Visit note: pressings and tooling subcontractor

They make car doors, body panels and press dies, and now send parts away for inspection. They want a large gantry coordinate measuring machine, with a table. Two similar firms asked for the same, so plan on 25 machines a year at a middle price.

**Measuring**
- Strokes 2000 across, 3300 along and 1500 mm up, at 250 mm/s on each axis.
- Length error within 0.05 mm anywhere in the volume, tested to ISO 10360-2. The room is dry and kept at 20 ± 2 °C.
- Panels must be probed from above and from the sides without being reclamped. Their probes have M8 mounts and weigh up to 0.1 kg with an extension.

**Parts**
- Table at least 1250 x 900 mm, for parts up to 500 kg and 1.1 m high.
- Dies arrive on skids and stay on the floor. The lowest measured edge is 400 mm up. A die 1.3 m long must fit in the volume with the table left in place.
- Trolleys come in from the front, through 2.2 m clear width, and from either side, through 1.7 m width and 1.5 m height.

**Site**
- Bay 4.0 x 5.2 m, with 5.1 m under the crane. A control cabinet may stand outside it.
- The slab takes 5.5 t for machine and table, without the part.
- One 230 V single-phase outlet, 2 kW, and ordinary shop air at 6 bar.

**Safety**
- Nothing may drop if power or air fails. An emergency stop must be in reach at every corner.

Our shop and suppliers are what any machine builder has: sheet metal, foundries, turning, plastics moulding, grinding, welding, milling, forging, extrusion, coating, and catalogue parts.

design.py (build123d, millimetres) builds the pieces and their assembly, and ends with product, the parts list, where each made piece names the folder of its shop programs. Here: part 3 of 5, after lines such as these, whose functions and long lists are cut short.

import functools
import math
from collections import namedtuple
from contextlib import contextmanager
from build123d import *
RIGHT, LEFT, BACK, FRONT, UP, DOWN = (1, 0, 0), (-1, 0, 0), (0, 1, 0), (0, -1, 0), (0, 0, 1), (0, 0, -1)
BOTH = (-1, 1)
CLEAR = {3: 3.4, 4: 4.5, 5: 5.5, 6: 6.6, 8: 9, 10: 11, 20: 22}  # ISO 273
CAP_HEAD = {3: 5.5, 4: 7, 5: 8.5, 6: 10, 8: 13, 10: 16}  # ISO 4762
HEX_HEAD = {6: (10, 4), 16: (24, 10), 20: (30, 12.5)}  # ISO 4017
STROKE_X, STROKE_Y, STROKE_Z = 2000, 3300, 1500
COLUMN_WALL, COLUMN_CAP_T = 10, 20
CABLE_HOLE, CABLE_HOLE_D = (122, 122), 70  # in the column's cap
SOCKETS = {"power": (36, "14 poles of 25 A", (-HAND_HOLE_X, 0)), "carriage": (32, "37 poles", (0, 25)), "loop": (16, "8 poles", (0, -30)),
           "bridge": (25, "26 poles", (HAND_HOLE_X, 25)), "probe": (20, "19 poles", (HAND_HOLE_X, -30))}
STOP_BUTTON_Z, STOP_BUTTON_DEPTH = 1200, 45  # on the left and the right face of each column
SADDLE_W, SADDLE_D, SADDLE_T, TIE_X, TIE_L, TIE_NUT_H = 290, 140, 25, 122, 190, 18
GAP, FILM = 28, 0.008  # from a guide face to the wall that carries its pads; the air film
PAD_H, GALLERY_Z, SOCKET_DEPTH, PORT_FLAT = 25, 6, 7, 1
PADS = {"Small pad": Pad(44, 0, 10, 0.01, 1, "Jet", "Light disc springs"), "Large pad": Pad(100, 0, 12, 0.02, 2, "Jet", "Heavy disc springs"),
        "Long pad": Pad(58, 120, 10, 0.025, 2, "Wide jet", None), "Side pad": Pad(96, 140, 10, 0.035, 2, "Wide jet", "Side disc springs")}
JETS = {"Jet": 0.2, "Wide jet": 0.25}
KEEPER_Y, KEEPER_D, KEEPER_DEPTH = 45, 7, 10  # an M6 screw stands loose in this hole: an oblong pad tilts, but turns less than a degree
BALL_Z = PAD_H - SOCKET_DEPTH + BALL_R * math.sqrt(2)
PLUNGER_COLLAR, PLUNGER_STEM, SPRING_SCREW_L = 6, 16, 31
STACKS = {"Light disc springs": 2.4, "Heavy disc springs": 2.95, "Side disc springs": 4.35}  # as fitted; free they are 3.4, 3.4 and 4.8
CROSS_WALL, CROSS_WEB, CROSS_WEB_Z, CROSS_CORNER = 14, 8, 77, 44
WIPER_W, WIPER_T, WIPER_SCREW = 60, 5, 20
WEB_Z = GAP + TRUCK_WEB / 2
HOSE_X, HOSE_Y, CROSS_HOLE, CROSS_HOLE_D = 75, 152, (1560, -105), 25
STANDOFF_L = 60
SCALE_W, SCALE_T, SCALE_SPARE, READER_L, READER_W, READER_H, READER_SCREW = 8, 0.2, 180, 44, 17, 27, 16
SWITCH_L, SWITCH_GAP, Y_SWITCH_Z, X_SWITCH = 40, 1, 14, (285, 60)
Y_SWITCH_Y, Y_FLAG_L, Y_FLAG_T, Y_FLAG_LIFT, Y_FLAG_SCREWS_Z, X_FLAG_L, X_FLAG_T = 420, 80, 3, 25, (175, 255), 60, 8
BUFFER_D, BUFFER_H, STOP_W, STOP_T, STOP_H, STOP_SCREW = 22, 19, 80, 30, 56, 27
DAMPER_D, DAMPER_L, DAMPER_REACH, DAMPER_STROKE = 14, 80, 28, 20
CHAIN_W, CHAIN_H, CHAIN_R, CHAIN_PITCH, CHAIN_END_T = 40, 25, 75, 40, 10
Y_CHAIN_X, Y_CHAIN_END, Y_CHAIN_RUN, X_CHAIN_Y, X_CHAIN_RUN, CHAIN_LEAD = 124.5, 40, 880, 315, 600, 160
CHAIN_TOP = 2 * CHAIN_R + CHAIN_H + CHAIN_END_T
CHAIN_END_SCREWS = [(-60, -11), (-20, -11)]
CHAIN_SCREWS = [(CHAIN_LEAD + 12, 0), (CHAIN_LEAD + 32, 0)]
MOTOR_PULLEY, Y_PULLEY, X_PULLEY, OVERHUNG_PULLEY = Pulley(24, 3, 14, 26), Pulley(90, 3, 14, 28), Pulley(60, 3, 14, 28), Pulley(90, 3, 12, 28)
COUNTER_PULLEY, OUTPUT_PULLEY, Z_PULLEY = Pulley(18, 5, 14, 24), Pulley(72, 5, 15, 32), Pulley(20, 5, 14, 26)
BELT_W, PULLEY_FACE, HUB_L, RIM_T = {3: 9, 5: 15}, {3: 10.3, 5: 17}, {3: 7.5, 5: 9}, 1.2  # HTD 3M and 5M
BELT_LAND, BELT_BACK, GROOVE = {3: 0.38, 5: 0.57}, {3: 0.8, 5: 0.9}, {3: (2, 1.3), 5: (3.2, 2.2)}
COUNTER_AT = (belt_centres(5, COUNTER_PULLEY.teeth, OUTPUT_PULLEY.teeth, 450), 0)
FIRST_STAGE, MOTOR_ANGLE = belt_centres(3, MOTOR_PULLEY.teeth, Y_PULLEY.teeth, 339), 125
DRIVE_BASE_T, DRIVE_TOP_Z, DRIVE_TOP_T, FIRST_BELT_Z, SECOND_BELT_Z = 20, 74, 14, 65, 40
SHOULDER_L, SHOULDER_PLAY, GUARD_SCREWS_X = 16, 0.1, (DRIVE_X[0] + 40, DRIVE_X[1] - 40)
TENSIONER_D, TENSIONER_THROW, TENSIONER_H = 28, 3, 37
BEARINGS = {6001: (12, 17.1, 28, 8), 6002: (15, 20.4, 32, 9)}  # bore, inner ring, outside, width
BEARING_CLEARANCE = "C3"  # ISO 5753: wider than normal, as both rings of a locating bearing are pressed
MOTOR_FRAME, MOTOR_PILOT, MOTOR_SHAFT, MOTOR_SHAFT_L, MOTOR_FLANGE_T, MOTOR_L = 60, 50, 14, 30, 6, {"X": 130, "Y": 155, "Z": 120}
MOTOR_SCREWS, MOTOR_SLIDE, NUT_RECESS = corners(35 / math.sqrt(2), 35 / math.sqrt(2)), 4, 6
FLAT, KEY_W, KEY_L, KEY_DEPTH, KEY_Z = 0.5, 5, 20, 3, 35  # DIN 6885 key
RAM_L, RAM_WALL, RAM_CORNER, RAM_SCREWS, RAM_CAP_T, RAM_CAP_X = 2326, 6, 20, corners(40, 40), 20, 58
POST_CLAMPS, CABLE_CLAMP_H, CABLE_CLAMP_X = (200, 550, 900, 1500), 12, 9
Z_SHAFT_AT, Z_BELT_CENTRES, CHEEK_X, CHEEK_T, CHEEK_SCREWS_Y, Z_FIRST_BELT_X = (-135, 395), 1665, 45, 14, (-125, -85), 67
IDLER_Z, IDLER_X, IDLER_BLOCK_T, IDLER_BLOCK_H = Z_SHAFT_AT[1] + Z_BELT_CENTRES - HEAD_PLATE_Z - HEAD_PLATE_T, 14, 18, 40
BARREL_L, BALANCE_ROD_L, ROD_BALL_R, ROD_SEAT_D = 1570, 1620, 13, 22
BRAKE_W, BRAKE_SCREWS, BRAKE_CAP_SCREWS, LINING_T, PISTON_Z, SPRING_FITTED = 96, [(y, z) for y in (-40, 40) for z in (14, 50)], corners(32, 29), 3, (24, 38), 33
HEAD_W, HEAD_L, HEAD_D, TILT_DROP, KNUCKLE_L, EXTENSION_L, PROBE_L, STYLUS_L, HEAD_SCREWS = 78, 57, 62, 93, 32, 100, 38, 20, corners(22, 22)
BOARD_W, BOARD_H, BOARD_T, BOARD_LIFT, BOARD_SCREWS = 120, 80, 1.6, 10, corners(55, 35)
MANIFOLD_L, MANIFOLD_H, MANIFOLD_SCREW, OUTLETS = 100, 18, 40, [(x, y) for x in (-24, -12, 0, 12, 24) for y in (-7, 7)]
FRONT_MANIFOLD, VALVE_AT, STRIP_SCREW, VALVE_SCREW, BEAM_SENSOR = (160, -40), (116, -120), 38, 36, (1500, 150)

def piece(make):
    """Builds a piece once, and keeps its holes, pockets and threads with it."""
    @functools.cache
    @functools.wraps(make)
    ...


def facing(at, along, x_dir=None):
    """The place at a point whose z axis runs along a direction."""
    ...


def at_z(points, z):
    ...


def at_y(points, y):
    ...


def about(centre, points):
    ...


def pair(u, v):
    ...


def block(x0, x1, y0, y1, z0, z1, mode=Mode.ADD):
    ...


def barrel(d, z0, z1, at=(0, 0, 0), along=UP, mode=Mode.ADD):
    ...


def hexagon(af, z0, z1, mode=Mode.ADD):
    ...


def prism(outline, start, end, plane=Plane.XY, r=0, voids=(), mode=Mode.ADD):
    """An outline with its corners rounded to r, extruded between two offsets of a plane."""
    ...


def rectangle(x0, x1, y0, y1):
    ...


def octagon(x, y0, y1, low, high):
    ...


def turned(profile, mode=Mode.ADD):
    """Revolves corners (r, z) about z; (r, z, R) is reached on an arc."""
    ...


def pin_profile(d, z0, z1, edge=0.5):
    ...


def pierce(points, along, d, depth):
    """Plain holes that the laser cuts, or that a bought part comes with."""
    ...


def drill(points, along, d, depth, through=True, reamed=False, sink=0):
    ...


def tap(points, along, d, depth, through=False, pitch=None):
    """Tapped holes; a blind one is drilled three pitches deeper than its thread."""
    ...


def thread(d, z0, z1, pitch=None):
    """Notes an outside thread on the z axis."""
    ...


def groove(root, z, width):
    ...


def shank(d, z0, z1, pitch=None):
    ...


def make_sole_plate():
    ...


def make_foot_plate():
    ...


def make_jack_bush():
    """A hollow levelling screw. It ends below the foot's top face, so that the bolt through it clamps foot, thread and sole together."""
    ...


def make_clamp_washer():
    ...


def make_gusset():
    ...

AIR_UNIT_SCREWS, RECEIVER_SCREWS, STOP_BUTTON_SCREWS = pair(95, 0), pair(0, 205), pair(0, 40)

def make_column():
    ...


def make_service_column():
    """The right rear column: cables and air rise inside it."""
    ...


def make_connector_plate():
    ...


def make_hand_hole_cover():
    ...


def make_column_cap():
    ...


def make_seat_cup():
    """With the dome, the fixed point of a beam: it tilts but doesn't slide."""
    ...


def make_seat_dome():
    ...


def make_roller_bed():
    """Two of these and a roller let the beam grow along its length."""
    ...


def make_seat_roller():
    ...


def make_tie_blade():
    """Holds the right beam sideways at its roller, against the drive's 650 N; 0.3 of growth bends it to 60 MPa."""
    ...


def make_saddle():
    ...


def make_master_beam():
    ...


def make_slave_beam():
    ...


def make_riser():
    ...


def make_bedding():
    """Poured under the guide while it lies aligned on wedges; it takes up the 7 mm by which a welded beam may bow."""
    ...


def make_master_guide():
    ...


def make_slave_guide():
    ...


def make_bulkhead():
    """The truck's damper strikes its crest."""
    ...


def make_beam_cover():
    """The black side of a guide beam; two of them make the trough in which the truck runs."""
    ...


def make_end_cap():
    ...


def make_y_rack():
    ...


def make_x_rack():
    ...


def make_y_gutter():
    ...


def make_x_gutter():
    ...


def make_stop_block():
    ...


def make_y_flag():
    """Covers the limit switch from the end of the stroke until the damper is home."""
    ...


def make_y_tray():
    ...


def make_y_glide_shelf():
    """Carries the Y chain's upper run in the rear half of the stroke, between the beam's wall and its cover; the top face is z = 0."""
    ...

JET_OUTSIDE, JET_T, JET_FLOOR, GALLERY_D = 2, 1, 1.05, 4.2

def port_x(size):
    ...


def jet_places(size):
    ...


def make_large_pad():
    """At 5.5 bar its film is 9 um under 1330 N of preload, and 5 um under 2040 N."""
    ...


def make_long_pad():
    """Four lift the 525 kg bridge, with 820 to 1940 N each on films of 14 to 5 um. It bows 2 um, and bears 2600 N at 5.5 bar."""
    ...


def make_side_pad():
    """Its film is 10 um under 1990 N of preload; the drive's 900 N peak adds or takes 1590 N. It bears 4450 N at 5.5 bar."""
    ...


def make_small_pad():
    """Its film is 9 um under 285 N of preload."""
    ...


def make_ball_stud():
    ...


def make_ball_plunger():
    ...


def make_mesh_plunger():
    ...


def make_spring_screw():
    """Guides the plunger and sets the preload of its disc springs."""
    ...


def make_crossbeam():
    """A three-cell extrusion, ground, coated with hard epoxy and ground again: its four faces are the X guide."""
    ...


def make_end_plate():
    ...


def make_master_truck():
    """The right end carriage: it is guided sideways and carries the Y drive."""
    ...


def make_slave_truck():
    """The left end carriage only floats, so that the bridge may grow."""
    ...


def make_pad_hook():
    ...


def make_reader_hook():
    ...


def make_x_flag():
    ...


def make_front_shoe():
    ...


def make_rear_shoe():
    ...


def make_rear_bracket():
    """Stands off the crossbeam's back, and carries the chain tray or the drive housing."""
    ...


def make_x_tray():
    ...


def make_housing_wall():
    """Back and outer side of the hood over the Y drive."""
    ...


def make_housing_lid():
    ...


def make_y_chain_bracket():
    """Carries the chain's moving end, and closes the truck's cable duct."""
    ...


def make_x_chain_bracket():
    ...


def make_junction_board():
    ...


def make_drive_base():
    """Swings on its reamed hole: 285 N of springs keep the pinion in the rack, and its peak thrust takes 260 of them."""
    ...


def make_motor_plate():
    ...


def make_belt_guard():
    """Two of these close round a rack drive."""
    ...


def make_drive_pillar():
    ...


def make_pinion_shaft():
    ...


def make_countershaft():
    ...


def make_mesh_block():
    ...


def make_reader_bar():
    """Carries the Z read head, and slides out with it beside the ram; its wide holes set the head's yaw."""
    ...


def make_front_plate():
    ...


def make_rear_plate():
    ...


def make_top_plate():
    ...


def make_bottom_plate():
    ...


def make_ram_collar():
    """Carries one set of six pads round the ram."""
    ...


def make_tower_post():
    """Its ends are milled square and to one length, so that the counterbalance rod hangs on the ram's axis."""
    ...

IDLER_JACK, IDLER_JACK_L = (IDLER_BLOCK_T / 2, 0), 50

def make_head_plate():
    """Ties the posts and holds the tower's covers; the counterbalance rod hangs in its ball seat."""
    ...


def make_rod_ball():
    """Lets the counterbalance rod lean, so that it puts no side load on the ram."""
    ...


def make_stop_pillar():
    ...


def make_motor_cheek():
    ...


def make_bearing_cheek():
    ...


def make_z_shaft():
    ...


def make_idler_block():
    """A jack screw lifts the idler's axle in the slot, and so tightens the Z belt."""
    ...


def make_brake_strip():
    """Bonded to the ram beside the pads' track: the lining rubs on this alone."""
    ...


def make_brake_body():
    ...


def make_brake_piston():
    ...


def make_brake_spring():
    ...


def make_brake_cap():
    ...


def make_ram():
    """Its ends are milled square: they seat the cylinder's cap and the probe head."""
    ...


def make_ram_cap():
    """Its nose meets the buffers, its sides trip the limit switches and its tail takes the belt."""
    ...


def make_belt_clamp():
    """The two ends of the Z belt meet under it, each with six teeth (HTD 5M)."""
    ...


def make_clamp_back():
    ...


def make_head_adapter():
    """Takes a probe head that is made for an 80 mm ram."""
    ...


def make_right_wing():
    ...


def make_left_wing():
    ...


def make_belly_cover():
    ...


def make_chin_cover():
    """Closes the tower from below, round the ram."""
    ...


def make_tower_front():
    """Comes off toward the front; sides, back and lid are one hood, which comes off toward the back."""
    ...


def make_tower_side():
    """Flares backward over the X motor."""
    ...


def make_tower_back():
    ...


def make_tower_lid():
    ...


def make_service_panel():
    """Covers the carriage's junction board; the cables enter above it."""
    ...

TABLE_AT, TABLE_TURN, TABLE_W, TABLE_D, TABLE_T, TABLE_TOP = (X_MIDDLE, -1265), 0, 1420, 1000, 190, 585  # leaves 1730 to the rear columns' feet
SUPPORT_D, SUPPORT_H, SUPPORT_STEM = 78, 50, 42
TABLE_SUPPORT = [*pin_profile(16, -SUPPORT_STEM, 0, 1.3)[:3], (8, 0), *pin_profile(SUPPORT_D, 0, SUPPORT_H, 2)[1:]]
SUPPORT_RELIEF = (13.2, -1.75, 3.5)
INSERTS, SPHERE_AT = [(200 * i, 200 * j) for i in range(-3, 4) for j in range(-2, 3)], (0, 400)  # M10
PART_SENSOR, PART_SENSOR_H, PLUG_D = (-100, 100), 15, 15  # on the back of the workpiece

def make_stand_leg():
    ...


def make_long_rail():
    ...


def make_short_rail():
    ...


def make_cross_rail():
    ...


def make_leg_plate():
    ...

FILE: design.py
@piece
def make_table_support():
    with BuildPart() as support:
        turned(TABLE_SUPPORT)
        groove(*SUPPORT_RELIEF)
        thread(16, -SUPPORT_STEM, -SUPPORT_RELIEF[2])
        drill([(SUPPORT_D / 2, 0, SUPPORT_H / 2)], LEFT, 12, SUPPORT_D)  # for a tommy bar
    return support.part


# Bought parts ------------------------------------------------------------------------------------

@piece
def make_cap_screw(d, length):
    with BuildPart() as screw:
        shank(d, 0, -length)
        barrel(CAP_HEAD[d], 0, d)
        hexagon(0.8 * d, d / 2, d, Mode.SUBTRACT)
    return screw.part


@piece
def make_button_screw(d, length):
    with BuildPart() as screw:
        shank(d, 0, -length)
        turned([(0, 0), (0.95 * d, 0), (0.95 * d, 0.08 * d), (0.4 * d, 0.55 * d, -1.2 * d), (0, 0.55 * d)])
        hexagon(0.6 * d, 0.15 * d, d, Mode.SUBTRACT)
    return screw.part


@piece
def make_countersunk_screw(d, length):
    with BuildPart() as screw:
        turned([(0, -length), (d / 2, -length), (d / 2, -0.62 * d), (1.12 * d, 0), (0, 0)])
        hexagon(0.6 * d, -0.4 * d, 0, Mode.SUBTRACT)
    return screw.part


@piece
def make_hex_bolt(d, length):
    with BuildPart() as bolt:
        shank(d, 0, -length)
        hexagon(HEX_HEAD[d][0], 0, HEX_HEAD[d][1])
    return bolt.part


@piece
def make_set_screw(d, length):
    with BuildPart() as screw:
        shank(d, 0, -length)
        hexagon(d / 2, -d / 2, 0, Mode.SUBTRACT)
    return screw.part


@piece
def make_tie_stud():
    with BuildPart() as stud:
        shank(20, 0, -TIE_L)
    return stud.part


@piece
def make_nut(d, af, height):
    with BuildPart() as nut:
        hexagon(af, 0, height)
        pierce([(0, 0, 0)], UP, d, height)
    return nut.part


@piece
def make_lock_nut():
    with BuildPart() as nut:
        hexagon(13, 0, 6.8)
        barrel(12, 6.8, 9.2)
        pierce([(0, 0, 0)], UP, 8, 9.2)
    return nut.part


@piece
def make_dowel():
    with BuildPart() as pin:
        turned(pin_profile(8, 0, 24, 0.8))
    return pin.part


@piece
def make_shoulder_screw():
    with BuildPart() as screw:
        shank(6, -SHOULDER_L, -SHOULDER_L - 11)
        barrel(7.97, -SHOULDER_L, 0)
        barrel(13, 0, 5.5)
        hexagon(4, 2.5, 5.5, Mode.SUBTRACT)
    return screw.part


@piece
def make_standoff(d, af, length):
    with BuildPart() as post:
        hexagon(af, 0, length)
        shank(d, 0, -d - 3)
        tap([(0, 0, length)], DOWN, d, 2.4 * d, through=True)
    return post.part


@piece
def make_key():
    with BuildPart() as key:
        with BuildSketch(Plane.YZ):
            SlotOverall(KEY_L, KEY_W, rotation=90)
        extrude(amount=KEY_W)
    return key.part


@piece
def make_disc_springs(height):
    step = height / 4
    with BuildPart() as stack:
        turned([(3.1, 0), (3.6, 0), (6.25, 0.1), (6.25, 2 * step - 0.1), (4, 2 * step), (6.25, 2 * step + 0.1), (6.25, height - 0.1), (3.6, height), (3.1, height)])
    return stack.part


@piece
def make_ring(inside, outside, height):
    with BuildPart() as ring:
        turned(rectangle(inside / 2, outside / 2, 0, height))
    return ring.part


@piece
def make_cable_bush(hole, length):
    with BuildPart() as bush:
        barrel(hole - 0.2, -length, 0)
        barrel(hole + 6, 0, 2)
        barrel(hole - 3, -length, 2, mode=Mode.SUBTRACT)
    return bush.part


@piece
def make_cable_clamp():
    with BuildPart() as clamp:
        prism(rectangle(-15, 15, -6, 6), 0, CABLE_CLAMP_H, r=1)
        pierce([(s * CABLE_CLAMP_X, -6, CABLE_CLAMP_H / 2) for s in BOTH], BACK, 6, 12)
        pierce([(0, 0, 0)], UP, CLEAR[4], CABLE_CLAMP_H)
    return clamp.part


BARB_L = 10


@piece
def make_hose_barb():
    with BuildPart() as barb:
        shank(5, 0, -4)
        hexagon(7, 0, 3)
        barrel(3, 3, BARB_L)
        barrel(1.8, -4, BARB_L, mode=Mode.SUBTRACT)
    return barb.part


@piece
def make_inner_ring(number):
    inside, ring, _, width = BEARINGS[number]
    with BuildPart() as race:
        turned(rectangle(inside / 2, ring / 2, 0, width))
    return race.part


@piece
def make_outer_ring(number):
    _, ring, outside, width = BEARINGS[number]
    with BuildPart() as race:
        turned(rectangle(outside / 2 - 2.5, outside / 2, 0, width))
        turned(rectangle(ring / 2 + 0.05, outside / 2 - 2.5, 0.3, width - 0.3))
    return race.part


def pulley_middle(size):
    """From the hub's end to the middle of the teeth."""
    return HUB_L[size.pitch] + RIM_T + PULLEY_FACE[size.pitch] / 2


def toothed_rim(size):
    tip, half, (width, depth) = size.teeth * size.pitch / math.tau - BELT_LAND[size.pitch], PULLEY_FACE[size.pitch] / 2, GROOVE[size.pitch]
    groove = [(tip, -width / 2), (tip - depth, -width / 3), (tip - depth, width / 3), (tip, width / 2)]
    angles = [(r, k * math.tau / size.teeth + side / tip) for k in range(size.teeth) for r, side in groove]
    prism([(r * math.cos(a), r * math.sin(a)) for r, a in angles], -half, half)
    # A motor belt slides onto each pulley from its open side, and runs between their two opposite flanges.
    for s in (-1,) if size.pitch == 3 else BOTH if size.teeth < 40 else ():
        barrel(2 * tip + 4.5, s * half, s * (half + RIM_T))


@piece
def make_pulley(size):
    """The teeth are centred on z = 0, the hub lies below, its set screw points along x."""
    end = -pulley_middle(size)
    with BuildPart() as pulley:
        toothed_rim(size)
        barrel(size.hub, end, end + HUB_L[size.pitch] + RIM_T)
        barrel(size.bore, end, -end, mode=Mode.SUBTRACT)
        tap([(size.hub / 2, 0, end + HUB_L[size.pitch] / 2)], LEFT, 4, (size.hub - size.bore) / 2 + 1, through=True)
        if size is OUTPUT_PULLEY:
            block(-size.bore / 2 - 2.3, 0, -KEY_W / 2, KEY_W / 2, end, -end, Mode.SUBTRACT)
    return pulley.part


@piece
def make_idler_wheel():
    with BuildPart() as wheel:
        toothed_rim(Z_PULLEY)
        barrel(14.1, -IDLER_X, IDLER_X, mode=Mode.SUBTRACT)
    return wheel.part


@piece
def make_idler_hub():
    with BuildPart() as hub:
        barrel(14, -IDLER_X, IDLER_X)
        for s in BOTH:
            barrel(17, s * 10, s * IDLER_X)
        barrel(8.1, -IDLER_X, IDLER_X, mode=Mode.SUBTRACT)
    return hub.part

@piece
def make_tensioner_hub():
    belt = SECOND_BELT_Z - DRIVE_BASE_T
    with BuildPart() as hub:
        barrel(17, 0, TENSIONER_H)
        barrel(20, 0, belt - 9.2)
        hexagon(19, belt + 9.2, TENSIONER_H)
        pierce([(0, TENSIONER_THROW, 0)], UP, 6.2, TENSIONER_H)
    return hub.part


@piece
def make_belt(first, second, centres):
    r1, r2 = (size.teeth * size.pitch / math.tau for size in (first, second))
    lean = math.asin((r1 - r2) / centres)
    with BuildPart() as belt:
        with BuildSketch():
            for rise, mode in ((BELT_BACK[first.pitch], Mode.ADD), (-BELT_LAND[first.pitch], Mode.SUBTRACT)):
                (x1, y1), (x2, y2) = [(x + (r + rise) * math.sin(lean), (r + rise) * math.cos(lean)) for x, r in ((0, r1), (centres, r2))]
                with BuildLine():
                    Line((x1, y1), (x2, y2))
                    ThreePointArc((x2, y2), (centres + r2 + rise, 0), (x2, -y2))
                    Line((x2, -y2), (x1, -y1))
                    ThreePointArc((x1, -y1), (-r1 - rise, 0), (x1, y1))
                make_face(mode=mode)
        extrude(amount=BELT_W[first.pitch] / 2, both=True)
    return belt.part


def motor_plugs(length):
    """Where the power lead and the encoder lead leave."""
    return [(0, -MOTOR_FRAME / 2 - 10, z) for z in (length - 40, length - 14)]


@piece
def make_motor_case(length):
    half = MOTOR_FRAME / 2
    with BuildPart() as case:
        prism(rectangle(-half, half, -half, half), 0, MOTOR_FLANGE_T, r=3)
        prism(octagon(half, -half, half, 21, 21), MOTOR_FLANGE_T, length - 26, r=3)
        barrel(MOTOR_FRAME - 4, length - 26, length)  # encoder
        barrel(MOTOR_PILOT - 0.03, -3, 0)
        for _, y, z in motor_plugs(length):
            block(-6, 6, y, 0, z - 7, z + 7)
        pierce(at_z(MOTOR_SCREWS, 0), UP, CLEAR[5], MOTOR_FLANGE_T)
        barrel(MOTOR_SHAFT + 0.1, -3, 10, mode=Mode.SUBTRACT)
        barrel(half + 0.6, 9.9, length - 33.9, mode=Mode.SUBTRACT)
    return case.part


@piece
def make_motor_rotor(length):
    with BuildPart() as rotor:
        barrel(MOTOR_SHAFT, -MOTOR_SHAFT_L, 10)
        barrel(MOTOR_FRAME / 2, 10, length - 34)
        block(MOTOR_SHAFT / 2 - FLAT, MOTOR_SHAFT, -MOTOR_SHAFT, MOTOR_SHAFT, -MOTOR_SHAFT_L, -6, Mode.SUBTRACT)
    return rotor.part


@piece
def make_o_ring(inside, cord):
    with BuildPart() as ring:
        Torus((inside + cord) / 2, cord / 2)
    return ring.part


@piece
def make_balance_barrel():
    """Hangs under the ram's cap; the air above the piston lifts it."""
    with BuildPart() as tube:
        barrel(38, -BARREL_L, 0)
        shank(24, 0, RAM_CAP_T, 1.5)
        barrel(32, 10 - BARREL_L, -12, mode=Mode.SUBTRACT)
        barrel(10.1, -BARREL_L, RAM_CAP_T, mode=Mode.SUBTRACT)
    return tube.part


@piece
def make_balance_rod():
    with BuildPart() as rod:
        turned([(2, -BALANCE_ROD_L), (14, -BALANCE_ROD_L), (14, 15 - BALANCE_ROD_L, -15.9), (5, 15 - BALANCE_ROD_L), (5, 14), (2.4, 14), (2.4, 22), (1.7, 22), (1.7, 10), (2, 10)])
        thread(10, -20, 14)
        barrel(4, -BALANCE_ROD_L, 15 - BALANCE_ROD_L)
        barrel(3, -5, 5, (0, 0, 19 - BALANCE_ROD_L), RIGHT, Mode.SUBTRACT)
    return rod.part


@piece
def make_buffer():
    with BuildPart() as buffer:
        turned(pin_profile(BUFFER_D, 0, BUFFER_H))
        shank(6, 0, -10)
    return buffer.part


@piece
def make_damper_body():
    with BuildPart() as body:
        shank(DAMPER_D, 0, -DAMPER_L, 1.5)
        barrel(4.1, -DAMPER_STROKE - 15, 0, mode=Mode.SUBTRACT)
    return body.part


@piece
def make_damper_rod():
    with BuildPart() as rod:
        barrel(4, -15, DAMPER_STROKE)
        barrel(12, DAMPER_STROKE, DAMPER_REACH)
    return rod.part


@piece
def make_way_wiper():
    with BuildPart() as wiper:
        prism([(0, 8), (WIPER_T - 1, 0), (WIPER_T, 0), (WIPER_T, WEB_Z + 8), (0, WEB_Z + 8)], -WIPER_W / 2, WIPER_W / 2, Plane.YZ)
        pierce(at_y(about((0, WEB_Z), pair(WIPER_SCREW, 0)), 0), BACK, CLEAR[4], WIPER_T)
    return wiper.part


@piece
def make_limit_switch():
    with BuildPart() as switch:
        shank(8, 0, SWITCH_L, 1)
    return switch.part


@piece
def make_long_limit_switch():
    with BuildPart() as switch:
        shank(8, 0, 1.5 * SWITCH_L, 1)
    return switch.part


@piece
def make_scale(stroke):
    with BuildPart() as tape:
        block(-(stroke + SCALE_SPARE) / 2, (stroke + SCALE_SPARE) / 2, -SCALE_W / 2, SCALE_W / 2, 0, SCALE_T)
    return tape.part


@piece
def make_read_head():
    with BuildPart() as head:
        prism(rectangle(-READER_L / 2, READER_L / 2, -READER_W / 2, READER_W / 2), 0, READER_H, r=2)
        tap(at_z(pair(READER_SCREW, 0), 0), UP, 3, 8)
    return head.part


@piece
def make_drag_chain(run):
    """The upper run ends at x = 0; the bend is toward -x."""
    middle, outer, inner = CHAIN_R + CHAIN_H / 2, CHAIN_R + CHAIN_H / 2, CHAIN_R - CHAIN_H / 2
    links = [Pos(x + CHAIN_PITCH / 2, z) for z, end in ((CHAIN_H / 2, CHAIN_LEAD), (middle + CHAIN_R, 0)) for x in range(-run, end, CHAIN_PITCH)]
    links += [Pos(-run, middle) * Rot(0, 0, turn) * Pos(0, CHAIN_R) for turn in range(15, 180, 30)]
    with BuildPart() as chain:
        with BuildSketch(Plane.XZ.offset(-CHAIN_W / 2), Plane.XZ.offset(CHAIN_W / 2 - 3)):  # side bands
            with Locations((0, middle)):
                SlotCenterToCenter(2 * run, 2 * outer)
                SlotCenterToCenter(2 * run, 2 * inner, mode=Mode.SUBTRACT)
            Polygon((0, middle), (CHAIN_LEAD, middle), (CHAIN_LEAD, -1), (2 * run, -1), (2 * run, 3 * outer), (0, 3 * outer), align=None, mode=Mode.SUBTRACT)
        extrude(amount=3)
        with BuildSketch(Plane.XZ):  # cross bars
            with Locations(*[link * Pos(0, s * (CHAIN_H / 2 - 1.5)) for link in links for s in BOTH]):
                Rectangle(14, 2)
        extrude(amount=CHAIN_W / 2 - 3, both=True)
        block(CHAIN_LEAD - 8, CHAIN_LEAD + 42, -CHAIN_W / 2, CHAIN_W / 2, 0, 3)  # fixed end
        drill(at_z(CHAIN_SCREWS, 3), DOWN, CLEAR[4], 3, sink=8.96)
    return chain.part


@piece
def make_chain_end():
    with BuildPart() as end:
        block(-75, 0, -CHAIN_W / 2, CHAIN_W / 2, CHAIN_TOP - CHAIN_END_T + 0.2, CHAIN_TOP)
        tap(at_z(CHAIN_END_SCREWS, CHAIN_TOP), DOWN, 4, CHAIN_END_T, through=True)
    return end.part


@piece
def make_manifold():
    with BuildPart() as body:
        block(-MANIFOLD_L / 2, MANIFOLD_L / 2, -15, 15, 0, MANIFOLD_H)
        barrel(6, -MANIFOLD_L / 2 - BARB_L, MANIFOLD_L / 2 + BARB_L, (0, 0, MANIFOLD_H / 2), RIGHT)
        with Locations(*at_z(OUTLETS, MANIFOLD_H + 3)):
            Cylinder(1.5, 6)
        pierce(at_z(pair(MANIFOLD_SCREW, -9), 0), UP, CLEAR[4], MANIFOLD_H)
    return body.part


def valve_foot():
    block(-VALVE_SCREW - 6, VALVE_SCREW + 6, -16, 16, 0, 4)
    pierce(at_z(pair(VALVE_SCREW, 0), 0), UP, CLEAR[4], 4)
    barrel(3, -30, 0, (0, 0, 22), RIGHT)


@piece
def make_regulator():
    with BuildPart() as body:
        valve_foot()
        block(-20, 20, -16, 16, 4, 45)
        barrel(4.8, 0, 30, (0, 0, 22), RIGHT)
        turned([(0, 45), (15, 45), (9, 68), (12, 68), (12, 85), (0, 85)])
    return body.part


@piece
def make_brake_valve():
    with BuildPart() as body:
        valve_foot()
        block(-20, 20, -9, 9, 4, 32)
        for s in BOTH:
            barrel(3, 0, 30, (0, 5 * s, 22), RIGHT)
        block(-14, 14, -11, 11, 32, 62)  # coil
    return body.part


@piece
def make_power_strip():
    with BuildPart() as strip:
        block(-STRIP_SCREW - 6, STRIP_SCREW + 6, -12, 12, 0, 4)
        block(-31, 31, -12, 12, 4, 18)
        pierce(at_z(pair(STRIP_SCREW, 0), 0), UP, CLEAR[4], 4)
    return strip.part


@piece
def make_temperature_sensor():
    with BuildPart() as sensor:
        block(-6, 18, -5, 5, 0, 4)
        pierce([(0, 0, 0)], UP, CLEAR[4], 4)
    return sensor.part


@piece
def make_part_sensor():
    with BuildPart() as sensor:
        turned(pin_profile(25, 0, PART_SENSOR_H, 1))
    return sensor.part


@piece
def make_sensor_plug():
    with BuildPart() as plug:
        turned(pin_profile(PLUG_D, 0, 45, 2))
    return plug.part


@piece
def make_socket(size):
    with BuildPart() as socket:
        shank(size, 0, -12, 1.5)
        hexagon(size + 6, 0, 6)
        barrel(size + 3, 6, 28)
        barrel(size - 2, 14, 28, mode=Mode.SUBTRACT)
        block(size / 2 - 3, size / 2, -1, 1, 14, 28)  # key
    return socket.part


@piece
def make_gland(size, af, cable):
    with BuildPart() as gland:
        shank(size, 0, -12, 1.5)
        hexagon(af, 0, 18)
        barrel(cable, -12, 18, mode=Mode.SUBTRACT)
    return gland.part


@piece
def make_air_unit():
    """Stands on the column along y; the bowls hang down."""
    with BuildPart() as unit:
        block(-105, 105, 0, 4, -20, 20)
        block(-80, 80, 4, 70, -25, 25)
        for x in (-53, 0):
            barrel(42, -130, -25, (x, 40, 0))
        barrel(36, 25, 80, (53, 40, 0))  # regulator knob
        barrel(42, 70, 90, (53, 0, 0), BACK)  # gauge
        barrel(12, -110, 95, (0, 45, 0), RIGHT)
        pierce(at_y(AIR_UNIT_SCREWS, 0), BACK, CLEAR[6], 4)
    return unit.part


@piece
def make_air_receiver():
    with BuildPart() as tank:
        with Locations((0, 78, 0)):
            Cylinder(75, 340)
        fillet(tank.edges().filter_by(GeomType.CIRCLE), 45)
        barrel(14, -185, 185, (0, 78, 0))
        block(-20, 20, 0, 4, -220, 220)
        pierce(at_y(RECEIVER_SCREWS, 0), BACK, CLEAR[6], 4)
    return tank.part


@piece
def make_stop_station():
    with BuildPart() as station:
        prism(rectangle(-36, 36, -50, 50), 0, 4, r=6)
        barrel(28, -STOP_BUTTON_DEPTH, 0)  # contacts
        barrel(24, 4, 22)
        turned(pin_profile(40, 22, 36, 2))
        pierce(at_z(STOP_BUTTON_SCREWS, 0), UP, CLEAR[6], 4)
    return station.part


GUARD_Y, GUARD_W, GUARD_H, GUARD_TUBE, GUARD_BAR_Z = 1700, 500, 1000, 60, 450  # leaves 200 for the plugs, which are reached under the cross bar


@piece
def make_collision_guard():
    """Stands behind a rear column, where the trolleys come in; M12 anchors hold it to the floor."""
    side, inside = GUARD_W / 2, GUARD_W / 2 - GUARD_TUBE
    windows = [rectangle(-inside, inside, -1, GUARD_BAR_Z), rectangle(-inside, inside, GUARD_BAR_Z + GUARD_TUBE, GUARD_H - GUARD_TUBE)]
    with BuildPart() as hoop:
        prism(rectangle(-side, side, 0, GUARD_H), -GUARD_TUBE / 2, GUARD_TUBE / 2, Plane.XZ, voids=windows)
        for s in BOTH:
            block(s * (inside - 20), s * (side + 20), -80, 80, 0, 8)
            pierce([(s * (side - GUARD_TUBE / 2), t * 58, 0) for t in BOTH], UP, 14, 8)
    return hoop.part


@piece
def make_head_body():
    with BuildPart() as body:
        with BuildSketch():
            RectangleRounded(HEAD_W, HEAD_W, 16)
        with BuildSketch(Plane.XY.offset(-HEAD_L)):
            RectangleRounded(HEAD_D, HEAD_D, 20)
        loft()
        barrel(39.95, 0, 6)
        tap(at_z(HEAD_SCREWS, 0), DOWN, 4, 12)
        barrel(30.1, -HEAD_L, 15 - HEAD_L, mode=Mode.SUBTRACT)
        barrel(40.1, 9.9 - HEAD_L, 15.1 - HEAD_L, mode=Mode.SUBTRACT)
    return body.part


@piece
def make_head_swivel():
    """Its origin is where the two head axes cross."""
    neck = TILT_DROP - HEAD_L
    with BuildPart() as swivel:
        Sphere(HEAD_D / 2)
        barrel(50, 10, neck - 0.2)
        barrel(30, neck - 0.2, neck + 10)
        barrel(40, neck + 10, neck + 15)
        barrel(56.4, -11, 11, along=BACK, mode=Mode.SUBTRACT)
        block(-HEAD_D, HEAD_D, -11, 11, -HEAD_D, 24, Mode.SUBTRACT)
        barrel(12.1, -20, 20, along=BACK, mode=Mode.SUBTRACT)
    return swivel.part


@piece
def make_head_knuckle():
    with BuildPart() as knuckle:
        barrel(56, -10.9, 10.9, along=BACK)
        barrel(12, -19.8, 19.8, along=BACK)
        barrel(18, -KNUCKLE_L, 0)
        tap([(0, 0, -KNUCKLE_L)], UP, 8, 8)  # M8 probe mount
    return knuckle.part


@piece
def make_probe_extension():
    with BuildPart() as bar:
        shank(8, 0, 5)
        barrel(13, -EXTENSION_L, 0)
        tap([(0, 0, -EXTENSION_L)], UP, 8, 8)
    return bar.part


@piece
def make_touch_probe():
    with BuildPart() as probe:
        shank(8, 0, 5)
        turned([(0, -PROBE_L), (3, -PROBE_L), (6.6, 5 - PROBE_L), (6.6, 0), (0, 0)])
        tap([(0, 0, -PROBE_L)], UP, 2, 4)  # M2 stylus mount
    return probe.part


@piece
def make_stylus():
    with BuildPart() as stylus:
        shank(2, 0, 3)
        turned([(0, -STYLUS_L), (0.75, -STYLUS_L), (0.75, -6), (1.5, -4), (1.5, 0), (0, 0)])
        with Locations((0, 0, -STYLUS_L)):
            Sphere(2)
    return stylus.part


@piece
def make_levelling_foot():
    with BuildPart() as foot:
        turned([(0, 0), (40, 0), (40, 6), (18, 16), (15, 20), (7, 20), (7, 26), (0, 26)])
        hexagon(24, 26, 35)
        shank(16, 35, 135)
    return foot.part


@piece
def make_granite_plate():
    with BuildPart() as plate:
        block(-TABLE_W / 2, TABLE_W / 2, -TABLE_D / 2, TABLE_D / 2, -TABLE_T, 0)
        chamfer(plate.edges(), 4)
        tap(at_z(INSERTS, 0), DOWN, 10, 20)
    return plate.part


@piece
def make_reference_sphere():
    with BuildPart() as sphere:
        shank(10, 0, -15)
        turned([(0, 0), (22, 0), (22, 12), (9, 20), (9, 90), (4, 105), (4, 130), (0, 130)])
        with Locations((0, 0, 130)):
            Sphere(12.5)
    return sphere.part


DOOR_Y, DOOR_T = -150, 110


@piece
def make_car_door():
    """The workpiece; it stands on its sill."""
    with BuildPart() as door:
        with BuildSketch(Plane.XZ):
            with BuildLine():
                Line((-335, 0), (265, 0))
                Spline((265, 0), (385, 190), (430, 330), (415, 425))
                Spline((415, 425), (280, 570), (150, 725), (85, 765))
                Line((85, 765), (-145, 762))
                Spline((-145, 762), (-150, 560), (-187, 395), (-260, 205), (-335, 0))
            make_face()
            with BuildLine():  # window
                Polyline((-162, 400), (280, 418), (283, 535))
                Spline((283, 535), (205, 630), (135, 710), (80, 745))
                Line((80, 745), (-125, 742))
                Spline((-125, 742), (-130, 560), (-162, 400))
            make_face(mode=Mode.SUBTRACT)
        extrude(amount=DOOR_T / 2, both=True)
        prism([(-DOOR_T, 395), (-DOOR_T / 2, 395), (-12, 440), (-12, 800), (-DOOR_T, 800)], -500, 500, Plane.YZ, mode=Mode.SUBTRACT)
        prism([(DOOR_T, 395), (DOOR_T, 800), (12, 800), (12, 440), (DOOR_T / 2, 395)], -500, 500, Plane.YZ, mode=Mode.SUBTRACT)
        for recess in ([(-255, 40), (180, 35), (245, 222), (-190, 172)], rectangle(190, 300, 335, 385), rectangle(-205, -172, 222, 290)):
            prism(recess, -20, DOOR_T, Plane.XZ, r=12, mode=Mode.SUBTRACT)
        pierce(at_y([(-65, 305), (5, 270), (385, 330), (350, 250), (250, 60)], -DOOR_T / 2), BACK, 22, 20)
    return door.part


# Parts list --------------------------------------------------------------------------------------

STEEL, C45, ALLOY, ALU, ALU_SHEET = "mild steel S235", "steel C45", "alloy steel 42CrMo4", "aluminium 6061-T6", "aluminium 5052-H32"
WHITE, LIGHT, GREY, DARK, BLACK = "#f4f4f4 paint", "#e2e2e2 paint", "#a9a9a9 paint", "#303030 paint", "#161616 paint"
ANODISED, BLACKENED, EPOXY = "#1e1e1e anodised aluminium", "blackened steel", "#1e1e1e paint"
PIECES, SHAPES = {}, {}


def made(material, finish, *makers):
    for make in makers:
        folder = make.__name__.removeprefix("make_")
        name = folder.replace("_", " ").capitalize()
        PIECES[name], SHAPES[name] = {"folder": folder, "material": material, "finish": finish}, make


def bought(name, what, make, *sizes, **words):
    PIECES[name], SHAPES[name] = {"bought": what, **words}, functools.partial(make, *sizes)
    return name


def unit(name, what, material, finish, grams, make, *sizes, **words):
    return bought(name, what, make, *sizes, material=material, finish=finish, grams=grams, **words)


made(STEEL, WHITE, make_foot_plate, make_gusset, make_column, make_service_column, make_column_cap, make_connector_plate, make_hand_hole_cover)
made(STEEL, BLACK, make_sole_plate, make_saddle, make_master_beam, make_slave_beam, make_riser, make_bulkhead, make_y_flag, make_tie_blade,
     make_stand_leg, make_long_rail, make_short_rail, make_cross_rail, make_leg_plate, make_rear_bracket, make_y_chain_bracket, make_x_chain_bracket)
made(STEEL, "steel", make_master_guide, make_slave_guide)
made(STEEL, BLACKENED, make_x_flag, make_brake_cap, make_clamp_washer)
made(C45, "steel", make_x_rack, make_y_rack)
made(C45, BLACKENED, make_jack_bush, make_table_support, make_spring_screw, make_countershaft, make_z_shaft, make_rod_ball)
made(ALLOY, BLACKENED, make_seat_cup, make_seat_dome, make_roller_bed, make_seat_roller, make_ball_stud, make_ball_plunger, make_mesh_plunger, make_pinion_shaft)
made(ALU, EPOXY, make_crossbeam, make_y_gutter)
made(ALU, ANODISED, make_end_plate, make_master_truck, make_slave_truck, make_ram, make_head_adapter, make_stop_block, make_x_tray, make_y_tray,
     make_x_gutter, make_brake_strip)
made(ALU, "aluminium", make_large_pad, make_small_pad, make_pad_hook, make_reader_hook, make_reader_bar, make_drive_base, make_motor_plate,
     make_drive_pillar, make_mesh_block, make_front_plate, make_rear_plate, make_top_plate, make_bottom_plate, make_ram_collar, make_tower_post,
     make_head_plate, make_stop_pillar, make_motor_cheek, make_bearing_cheek, make_idler_block, make_brake_body, make_ram_cap, make_belt_clamp, make_clamp_back)
made(ALU_SHEET, DARK, make_beam_cover, make_housing_wall, make_housing_lid, make_belt_guard)
made(ALU_SHEET, GREY, make_end_cap, make_front_shoe, make_rear_shoe)
made(ALU_SHEET, LIGHT, make_right_wing, make_left_wing, make_belly_cover, make_chin_cover, make_tower_front, make_tower_side, make_tower_back,
     make_tower_lid, make_service_panel)
made("stainless steel 303", "stainless steel", make_brake_piston)
made("stainless steel 420", "stainless steel", make_long_pad, make_side_pad)
made("stainless steel 304", "stainless steel", make_y_glide_shelf)
made("spring steel", BLACKENED, make_brake_spring)
made("FR4", "green plastic", make_junction_board)

bought("Anchor bolt", "ISO4017 M20x70", make_hex_bolt, 20, 70, finish=BLACKENED)
bought("Safety support", "ISO4017 M16x80", make_hex_bolt, 16, 80)
bought("Jack screw", f"ISO4017 M6x{IDLER_JACK_L}", make_hex_bolt, 6, IDLER_JACK_L)
bought("Tie stud", f"ROD M20x{TIE_L}", make_tie_stud)
bought("Tie nut", "ISO4032 M20", make_nut, 20, 30, TIE_NUT_H, finish=BLACKENED)
bought("Stand nut", "ISO4035 M16", make_nut, 16, 24, 8)
bought("Stud nut", "ISO4035 M16x1", make_nut, 16, 24, 8)
bought("Damper nut", "ISO4035 M14x1.5", make_nut, DAMPER_D, 21, 7)
bought("Switch nut", "ISO4035 M8x1", make_nut, 8, 13, 4)
bought("Rod nut", "ISO4035 M10", make_nut, 10, 16, 5)
for size, af, height in ((4, 7, 3.2), (5, 8, 4.7), (6, 10, 5.2)):
    bought(f"Nut M{size}", f"ISO4032 M{size}", make_nut, size, af, height)
bought("Idler nut", "ISO7040 M8", make_lock_nut)
bought("Dowel", "ISO2338 8x24", make_dowel)
bought("Piston seal", "ORING 58x2.5", make_o_ring, 58, 2.5)
bought("Rod seal", "ORING 21x2", make_o_ring, 21, 2)
for number in BEARINGS:
    bought(f"Bearing {number} inner ring", f"BEARING {number}", make_inner_ring, number, clearance=BEARING_CLEARANCE)
    bought(f"Bearing {number} outer ring", f"BEARING {number}", make_outer_ring, number, clearance=BEARING_CLEARANCE)
MOTOR_BRAKE = " and spring-applied brake 24 V"
for axis, rating, brake, grams in (("Y", "400 W, 1.27 N m", MOTOR_BRAKE, 1900), ("X", "200 W, 0.64 N m", MOTOR_BRAKE, 1400), ("Z", "400 W, 1.27 N m", "", 1400)):
    what = f"brushless servo motor 48 V {rating}, 3000 rpm, with encoder{brake}"
    unit(f"{axis} motor", what, "aluminium", "black paint", 0.75 * grams, make_motor_case, MOTOR_L[axis])
    unit(f"{axis} motor rotor", what, "steel", "steel", 0.25 * grams, make_motor_rotor, MOTOR_L[axis])
PULLEYS = {MOTOR_PULLEY: ("Motor pulley", 16), Y_PULLEY: ("Large pulley", 200), X_PULLEY: ("Medium pulley", 95), COUNTER_PULLEY: ("Counter pulley", 32),
           OUTPUT_PULLEY: ("Output pulley", 520), Z_PULLEY: ("Z belt pulley", 40), OVERHUNG_PULLEY: ("Overhung pulley", 200)}
for size, (name, grams) in PULLEYS.items():
    unit(name, f"timing pulley HTD {size.pitch}M, {size.teeth} teeth, {BELT_W[size.pitch]} mm belt, bore {size.bore}", "aluminium", "aluminium", grams, make_pulley, size)
for name, length, first, second, centres in (("Y motor belt", 339, Y_PULLEY, MOTOR_PULLEY, FIRST_STAGE), ("X motor belt", 285, X_PULLEY, MOTOR_PULLEY, FIRST_STAGE),
                                             ("Output belt", 450, OUTPUT_PULLEY, COUNTER_PULLEY, COUNTER_AT[0]), ("Z motor belt", 339, OVERHUNG_PULLEY, MOTOR_PULLEY, FIRST_STAGE),
                                             ("Z belt", 3430, Z_PULLEY, Z_PULLEY, Z_BELT_CENTRES)):
    unit(name, f"timing belt HTD {first.pitch}M, {BELT_W[first.pitch]} wide, {length} long, steel cords", "rubber", "black rubber",
         round(length * first.pitch / 90), make_belt, first, second, centres, flexible=True)
IDLER = "toothed idler HTD 5M, 20 teeth, on two ball bearings"
unit("Idler wheel", IDLER, "aluminium", "aluminium", 30, make_idler_wheel)
unit("Idler hub", IDLER, "steel", "steel", 25, make_idler_hub)
TENSION_ROLLER = "belt tension roller 28 x 18 on ball bearings, hub 3 off centre"
unit("Tensioner hub", TENSION_ROLLER, "steel", "steel", 65, make_tensioner_hub)
unit("Tensioner roller", TENSION_ROLLER, "steel", "steel", 45, make_ring, 17.1, TENSIONER_D, 18)
CYLINDER = "low-friction air cylinder 32 x 1530, ball piston, fed through its hollow rod"
unit("Balance cylinder", CYLINDER, "aluminium", "aluminium", 1450, make_balance_barrel)
unit("Balance rod", CYLINDER, "stainless steel", "chrome", 900, make_balance_rod)
HEAD = "motorised indexing probe head 24 V, two servo axes, 5 degree steps, 0.6 N m"
unit("Head body", HEAD, "aluminium", BLACK, 520, make_head_body)
unit("Head swivel", HEAD, "aluminium", BLACK, 220, make_head_swivel)
unit("Head knuckle", HEAD, "aluminium", BLACK, 110, make_head_knuckle)
unit("Probe extension", "probe extension M8, 100 long", "aluminium", DARK, 26, make_probe_extension)
unit("Touch probe", "touch-trigger probe M8, 13.2 x 38", "stainless steel", DARK, 22, make_touch_probe)
unit("Stylus", "stylus M2 x 20, ruby ball 4", "stainless steel", "stainless steel", 1, make_stylus)
for axis, run, span in (("Y", Y_CHAIN_RUN, 1000), ("X", X_CHAIN_RUN, 1100)):
    length = round(2 * run + CHAIN_LEAD + math.pi * CHAIN_R, -1)
    what = f"drag chain 40 x 25, R75, {length:.0f} long, for {span} unsupported, with end brackets"
    unit(f"{axis} drag chain", what, "PA6", "black plastic", round(0.4 * length), make_drag_chain, run)
    unit(f"{axis} chain end", what, "PA6", "black plastic", 25, make_chain_end)
for axis, stroke in (("X", STROKE_X), ("Y", STROKE_Y), ("Z", STROKE_Z)):
    unit(f"{axis} scale", f"self-adhesive optical tape scale, 20 um, {stroke + SCALE_SPARE} long", "stainless steel", "brass", round(stroke / 80), make_scale, stroke)
unit("Read head", "optical read head 5 V, 0.1 um, with reference mark sensor", "zinc", "black paint", 45, make_read_head)
unit("Limit switch", "inductive proximity sensor M8x1 x 40, 2 mm on all metals, 24 V, normally closed", "stainless steel", "stainless steel", 12, make_limit_switch)
unit("Long limit switch", "inductive proximity sensor M8x1 x 60, 2 mm on all metals, 24 V, normally closed", "stainless steel", "stainless steel", 17, make_long_limit_switch)
unit("Temperature sensor", "Pt1000 surface temperature sensor", "aluminium", "aluminium", 3, make_temperature_sensor)
unit("Part sensor", "Pt1000 workpiece temperature sensor with holding magnet", "steel", "black plastic", 30, make_part_sensor)
unit("Sensor plug", "keyed cable plug M12, 4 poles", "PA6", "black plastic", 12, make_sensor_plug)
DAMPER = "self-compensating hydraulic shock absorber M14x1.5, 25 J over 20 mm"
unit("Damper", DAMPER, "steel", BLACKENED, 70, make_damper_body)
unit("Damper rod", DAMPER, "steel", "chrome", 10, make_damper_rod)
unit("Guide bedding", "two-part epoxy resin for chocking, poured", "resin", "grey plastic", 2100, make_bedding)
unit("Way wiper", "way wiper 60 wide, dry felt lip on a stiff back", "felt", "grey plastic", 15, make_way_wiper)
unit("Buffer", "elastomer profile buffer 22 x 19, M6, 16 J over 9 mm", "TPE", "black rubber", 8, make_buffer)
unit("Shoulder screw", "shoulder screw ISO 7379 8 x 16, M6", "steel", BLACKENED, 13, make_shoulder_screw)
unit("Brake lining", "moulded friction disc 24 x 3, friction 0.4", "bakelite", "brown plastic", 3, make_ring, 0, 24, LINING_T)
for name, orifice in JETS.items():
    unit(name, f"sapphire orifice jewel 2 x 1, bore {orifice}", "glass", "clear", 0.02, make_ring, orifice, JET_OUTSIDE, JET_T)
unit("Standoff", "hexagon standoff M5 x 60, male and female", "steel", "zinc steel", 25, make_standoff, 5, 8, STANDOFF_L)
unit("Flag standoff", "hexagon standoff M5 x 25, male and female", "steel", "zinc steel", 10, make_standoff, 5, 8, Y_FLAG_LIFT)
unit("Board standoff", "hexagon standoff M3 x 10, male and female", "brass", "brass", 2, make_standoff, 3, 5.5, BOARD_LIFT)
unit("Key", "parallel key DIN 6885 A 5 x 5 x 20", "steel", "steel", 4, make_key)
for name, what in zip(STACKS, ("B 12.5 x 6.2 x 0.5, four in series, 285 N", "A 12.5 x 6.2 x 0.7, two nested pairs, 1330 N", "A 12.5 x 6.2 x 0.7, two nested threes, 1990 N")):
    unit(name, f"stack of disc springs DIN 2093 {what}", "spring steel", BLACKENED, 2, make_disc_springs, STACKS[name])
unit("Hose barb", "hose barb M5 with sealing ring, for 4 mm tube", "brass", "brass", 2, make_hose_barb)
unit("Manifold", "air manifold, 8 mm through, ten 4 mm outlets with blanking caps", "aluminium", "#2a5fa8 paint", 130, make_manifold)
unit("Regulator", "precision relieving air regulator 0 to 4 bar, with check valve", "zinc", "grey paint", 150, make_regulator)
unit("Brake valve", "3/2 solenoid valve 24 V 2 W, vents when off", "aluminium", "black plastic", 90, make_brake_valve)
unit("Power strip", "pluggable terminal strip, 14 poles, 30 A", "PA6", "green plastic", 50, make_power_strip)
for name, (size, poles, _) in SOCKETS.items():
    unit(f"{name.capitalize()} socket", f"keyed circular panel socket, {poles}, thread M{size}x1.5", "brass", "chrome", round(size**2 / 7), make_socket, size)
unit("Hose gland", "cable gland M20x1.5", "PA6", "black plastic", 10, make_gland, 20, 24, 8)
unit("Cable gland", "cable gland M12x1.5", "PA6", "black plastic", 4, make_gland, 12, 15, 5)
unit("Cable clamp", "twin cable clamp for 3 to 6 mm, M4", "PA6", "black plastic", 4, make_cable_clamp)
unit("Beam grommet", "flanged cable grommet for a 25 mm hole", "PA6", "black plastic", 3, make_cable_bush, CROSS_HOLE_D, CROSS_WALL)
unit("Column grommet", "flanged cable grommet for a 70 mm hole", "PA6", "black plastic", 10, make_cable_bush, CABLE_HOLE_D, COLUMN_CAP_T)
unit("Air unit", "air service unit: two filters, regulator 5.5 bar, gauge and pressure switch 24 V", "aluminium", "grey paint", 1500, make_air_unit)
unit("Air receiver", "air receiver 5 l, 10 bar, with check valve", "steel", WHITE, 3600, make_air_receiver)
unit("Stop button", "flush emergency stop station, 40 mm head, 2 NC", "PC", "#d8b400 plastic", 110, make_stop_station)
unit("Collision guard", "collision guard hoop 500 wide, 1000 high, with cross bar and floor plates, square steel tube 60 x 3", "steel", "#d8b400 paint", 16500,
     make_collision_guard)
unit("Levelling foot", "steel levelling foot M16 x 100, base 80, 1250 kg", "steel", "zinc steel", 600, make_levelling_foot)
unit("Granite plate", "granite surface plate 1420 x 1000 x 190, grade 0, M10 inserts", "granite", "#141414 paint", 780000, make_granite_plate)
unit("Reference sphere", "reference sphere 25 on a post, M10", "steel", "steel", 480, make_reference_sphere)
unit("Car door", "car door, the customer's workpiece", "steel", "#6e6e6e paint", 16000, make_car_door, prop=True)


# Assembly, step by step --------------------------------------------------------------------------

PLACES, BODIES, JOINS, JOINTS, COUPLES, SPRINGS, ORDER = {}, {"frame": []}, [], [], [], [], []
BENCHES, CARRIERS, PORTS = [ORDER], ["frame"], {}


def way_of(place, way):
    return [round(v, 6) for v in (place * Pos(way)).position - place.position]


def point_of(place, *at):
    return tuple(round(v, 3) for v in (place * Pos(*at)).position)


def copy(name, place):
    PLACES.setdefault(name, []).append(place)
    BODIES.setdefault(CARRIERS[-1], []).append(f"{name}-{len(PLACES[name])}")
    return BODIES[CARRIERS[-1]][-1]


def step(names, way, travel):
    BENCHES[-1].append({"put": names, "from": list(way), "travel": travel})
    return names

def put(name, places, way=UP, travel=100):
    """Adds copies, each from a direction in its own frame, and returns their names."""
    ways = {copy(name, place): way_of(place, way) for place in (places if isinstance(places, list) else [places])}
    for direction in sorted({tuple(w) for w in ways.values()}):
        step([n for n, w in ways.items() if tuple(w) == direction], direction, travel)
    return list(ways)


def wind(name, place):
    """A belt is slipped over its pulleys while they stand slack; it is listed as wound in place."""
    BENCHES[-1].append({"put": [copy(name, place)], "in_place": "wound"})
    return BENCHES[-1][-1]["put"][0]


def pour(name, place):
    BENCHES[-1].append({"put": [copy(name, place)], "in_place": "poured"})
    return BENCHES[-1][-1]["put"]


def join(first, second, how):
    JOINS.extend([a, b, how] for a in first for b in second)
    return first


@contextmanager
def on(body):
    CARRIERS.append(body)
    yield
    CARRIERS.pop()


@contextmanager
def group(name, way=UP, travel=300, approach=None):
    """What is put inside is built on the bench, and then goes on as one; approach is the move before the last."""
    BENCHES.append([])
    yield
    name = f"{name} {1 + sum(s.get('group', '').startswith(name) for s in ORDER)}"
    ORDER.append({"group": name, "steps": BENCHES.pop()})
    if approach:
        BENCHES[-1].append({"put": ["@" + name], "path": [[travel * v for v in way], approach]})
    else:
        step(["@" + name], way, travel)


SCREWS = {"Cap": ("ISO4762", make_cap_screw), "Button": ("ISO7380", make_button_screw),
          "Countersunk": ("ISO10642", make_countersunk_screw), "Set": ("ISO4026", make_set_screw), "Hex": ("ISO4017", make_hex_bolt)}


def screws(kind, d, length, place, points, head=UP):
    """Those in drives and on moving links get threadlocker, which isn't listed as a join."""
    standard, make = SCREWS[kind]
    name = bought(f"{kind} screw M{d}x{length}", f"{standard} M{d}x{length}", make, d, length)
    return put(name, [place * facing(at, head) for at in points], UP, length + 5)


def nuts(d, place, points, away):
    put(f"Nut M{d}", [place * facing(at, away, BACK) for at in points], UP, 2 * d)


def spindle(name, carrier, place):
    JOINTS.append({"name": name, "type": "hinge", "on": carrier, "moves": name, "at": point_of(place, 0, 0, 0), "axis": way_of(place, UP)})


def air_bearings(frame, pad, wall, travel, seats):
    """Each seat: name, point on the guide, its normal, where the barb points, where the pad slides in from, sprung or fixed."""
    size, fixed, sprung, locks = PADS[pad], [], [], []
    for name, at, normal, barb, entry, preloaded in seats:
        place = frame * facing(at, normal, barb) * Pos(0, 0, FILM)
        nipple = place * facing((port_x(size), 0, GALLERY_Z), RIGHT)
        with group("pad", way_of(frame, entry), travel):
            body = join(put(pad, place), put(size.jet, [place * Pos(*jet, JET_FLOOR - JET_T) for jet in jet_places(size)], DOWN, 5), "glue")
            if size.jets == 2:  # the gallery's plug is set in thread sealant
                join(screws("Set", 5, 5, place, [(-size.w / 2, 0, GALLERY_Z)], LEFT), body, "glue")
            put("Hose barb", nipple, UP, 10)
        PORTS[name] = nipple * Pos(0, 0, BARB_L)
        (sprung if preloaded else fixed).append(place * Pos(0, 0, BALL_Z))
        locks.append(place * Pos(0, 0, GAP + wall - FILM))
        if size.length:
            screws("Hex", 6, wall + KEEPER_DEPTH, locks[-1], [(0, -KEEPER_Y, 0)])
    put("Ball stud", fixed, UP, 60)
    if sprung:
        preload("Ball plunger", size.springs, sprung)
    put("Stud nut", locks, UP, 25)


def preload(plunger, stack, places):
    put(plunger, places, UP, 60)
    put(stack, [place * Pos(0, 0, PLUNGER_COLLAR) for place in places], UP, 50)
    put("Spring screw", [place * Pos(0, 0, PLUNGER_COLLAR + STACKS[stack]) for place in places], UP, 50)


def bearing(number, place, way, shaft_body):
    outer = copy(f"Bearing {number} outer ring", place)
    with on(shaft_body):
        inner = copy(f"Bearing {number} inner ring", place)
    step([outer, inner], way_of(place, way), 100)
    return [outer], [inner]


def pulley(size, place, way, flat=FLAT):
    name = put(PULLEYS[size][0], place, way)[0]
    screws("Set", 4, 6, place, [(size.bore / 2 - flat + 6, 0, HUB_L[size.pitch] / 2 - pulley_middle(size))], RIGHT)
    return name


def servo(axis, place, plate, belt_z):
    """The motor with its pulley, on a plate of that thickness; belt_z is the belt's distance in front of the flange."""
    with group("motor", way_of(place, UP), 60):
        case = copy(f"{axis} motor", place)
        with on(f"{axis} rotor"):
            step([case, copy(f"{axis} motor rotor", place)], UP, 100)
            name = pulley(MOTOR_PULLEY, place * Pos(0, 0, -belt_z) * Rot(180, 0, 0), UP)
    screws("Cap", 5, 20, place, at_z(MOTOR_SCREWS, MOTOR_FLANGE_T))
    nuts(5, place, at_z(MOTOR_SCREWS, NUT_RECESS - plate), DOWN)
    PORTS[f"{axis} power"], PORTS[f"{axis} encoder"] = (place * facing(at, FRONT) for at in motor_plugs(MOTOR_L[axis]))
    return name


def belt_couple(follower, driver, wheels, belt):
    COUPLES.append({"follows": follower, "drive": driver, "between": wheels, "belt": belt})
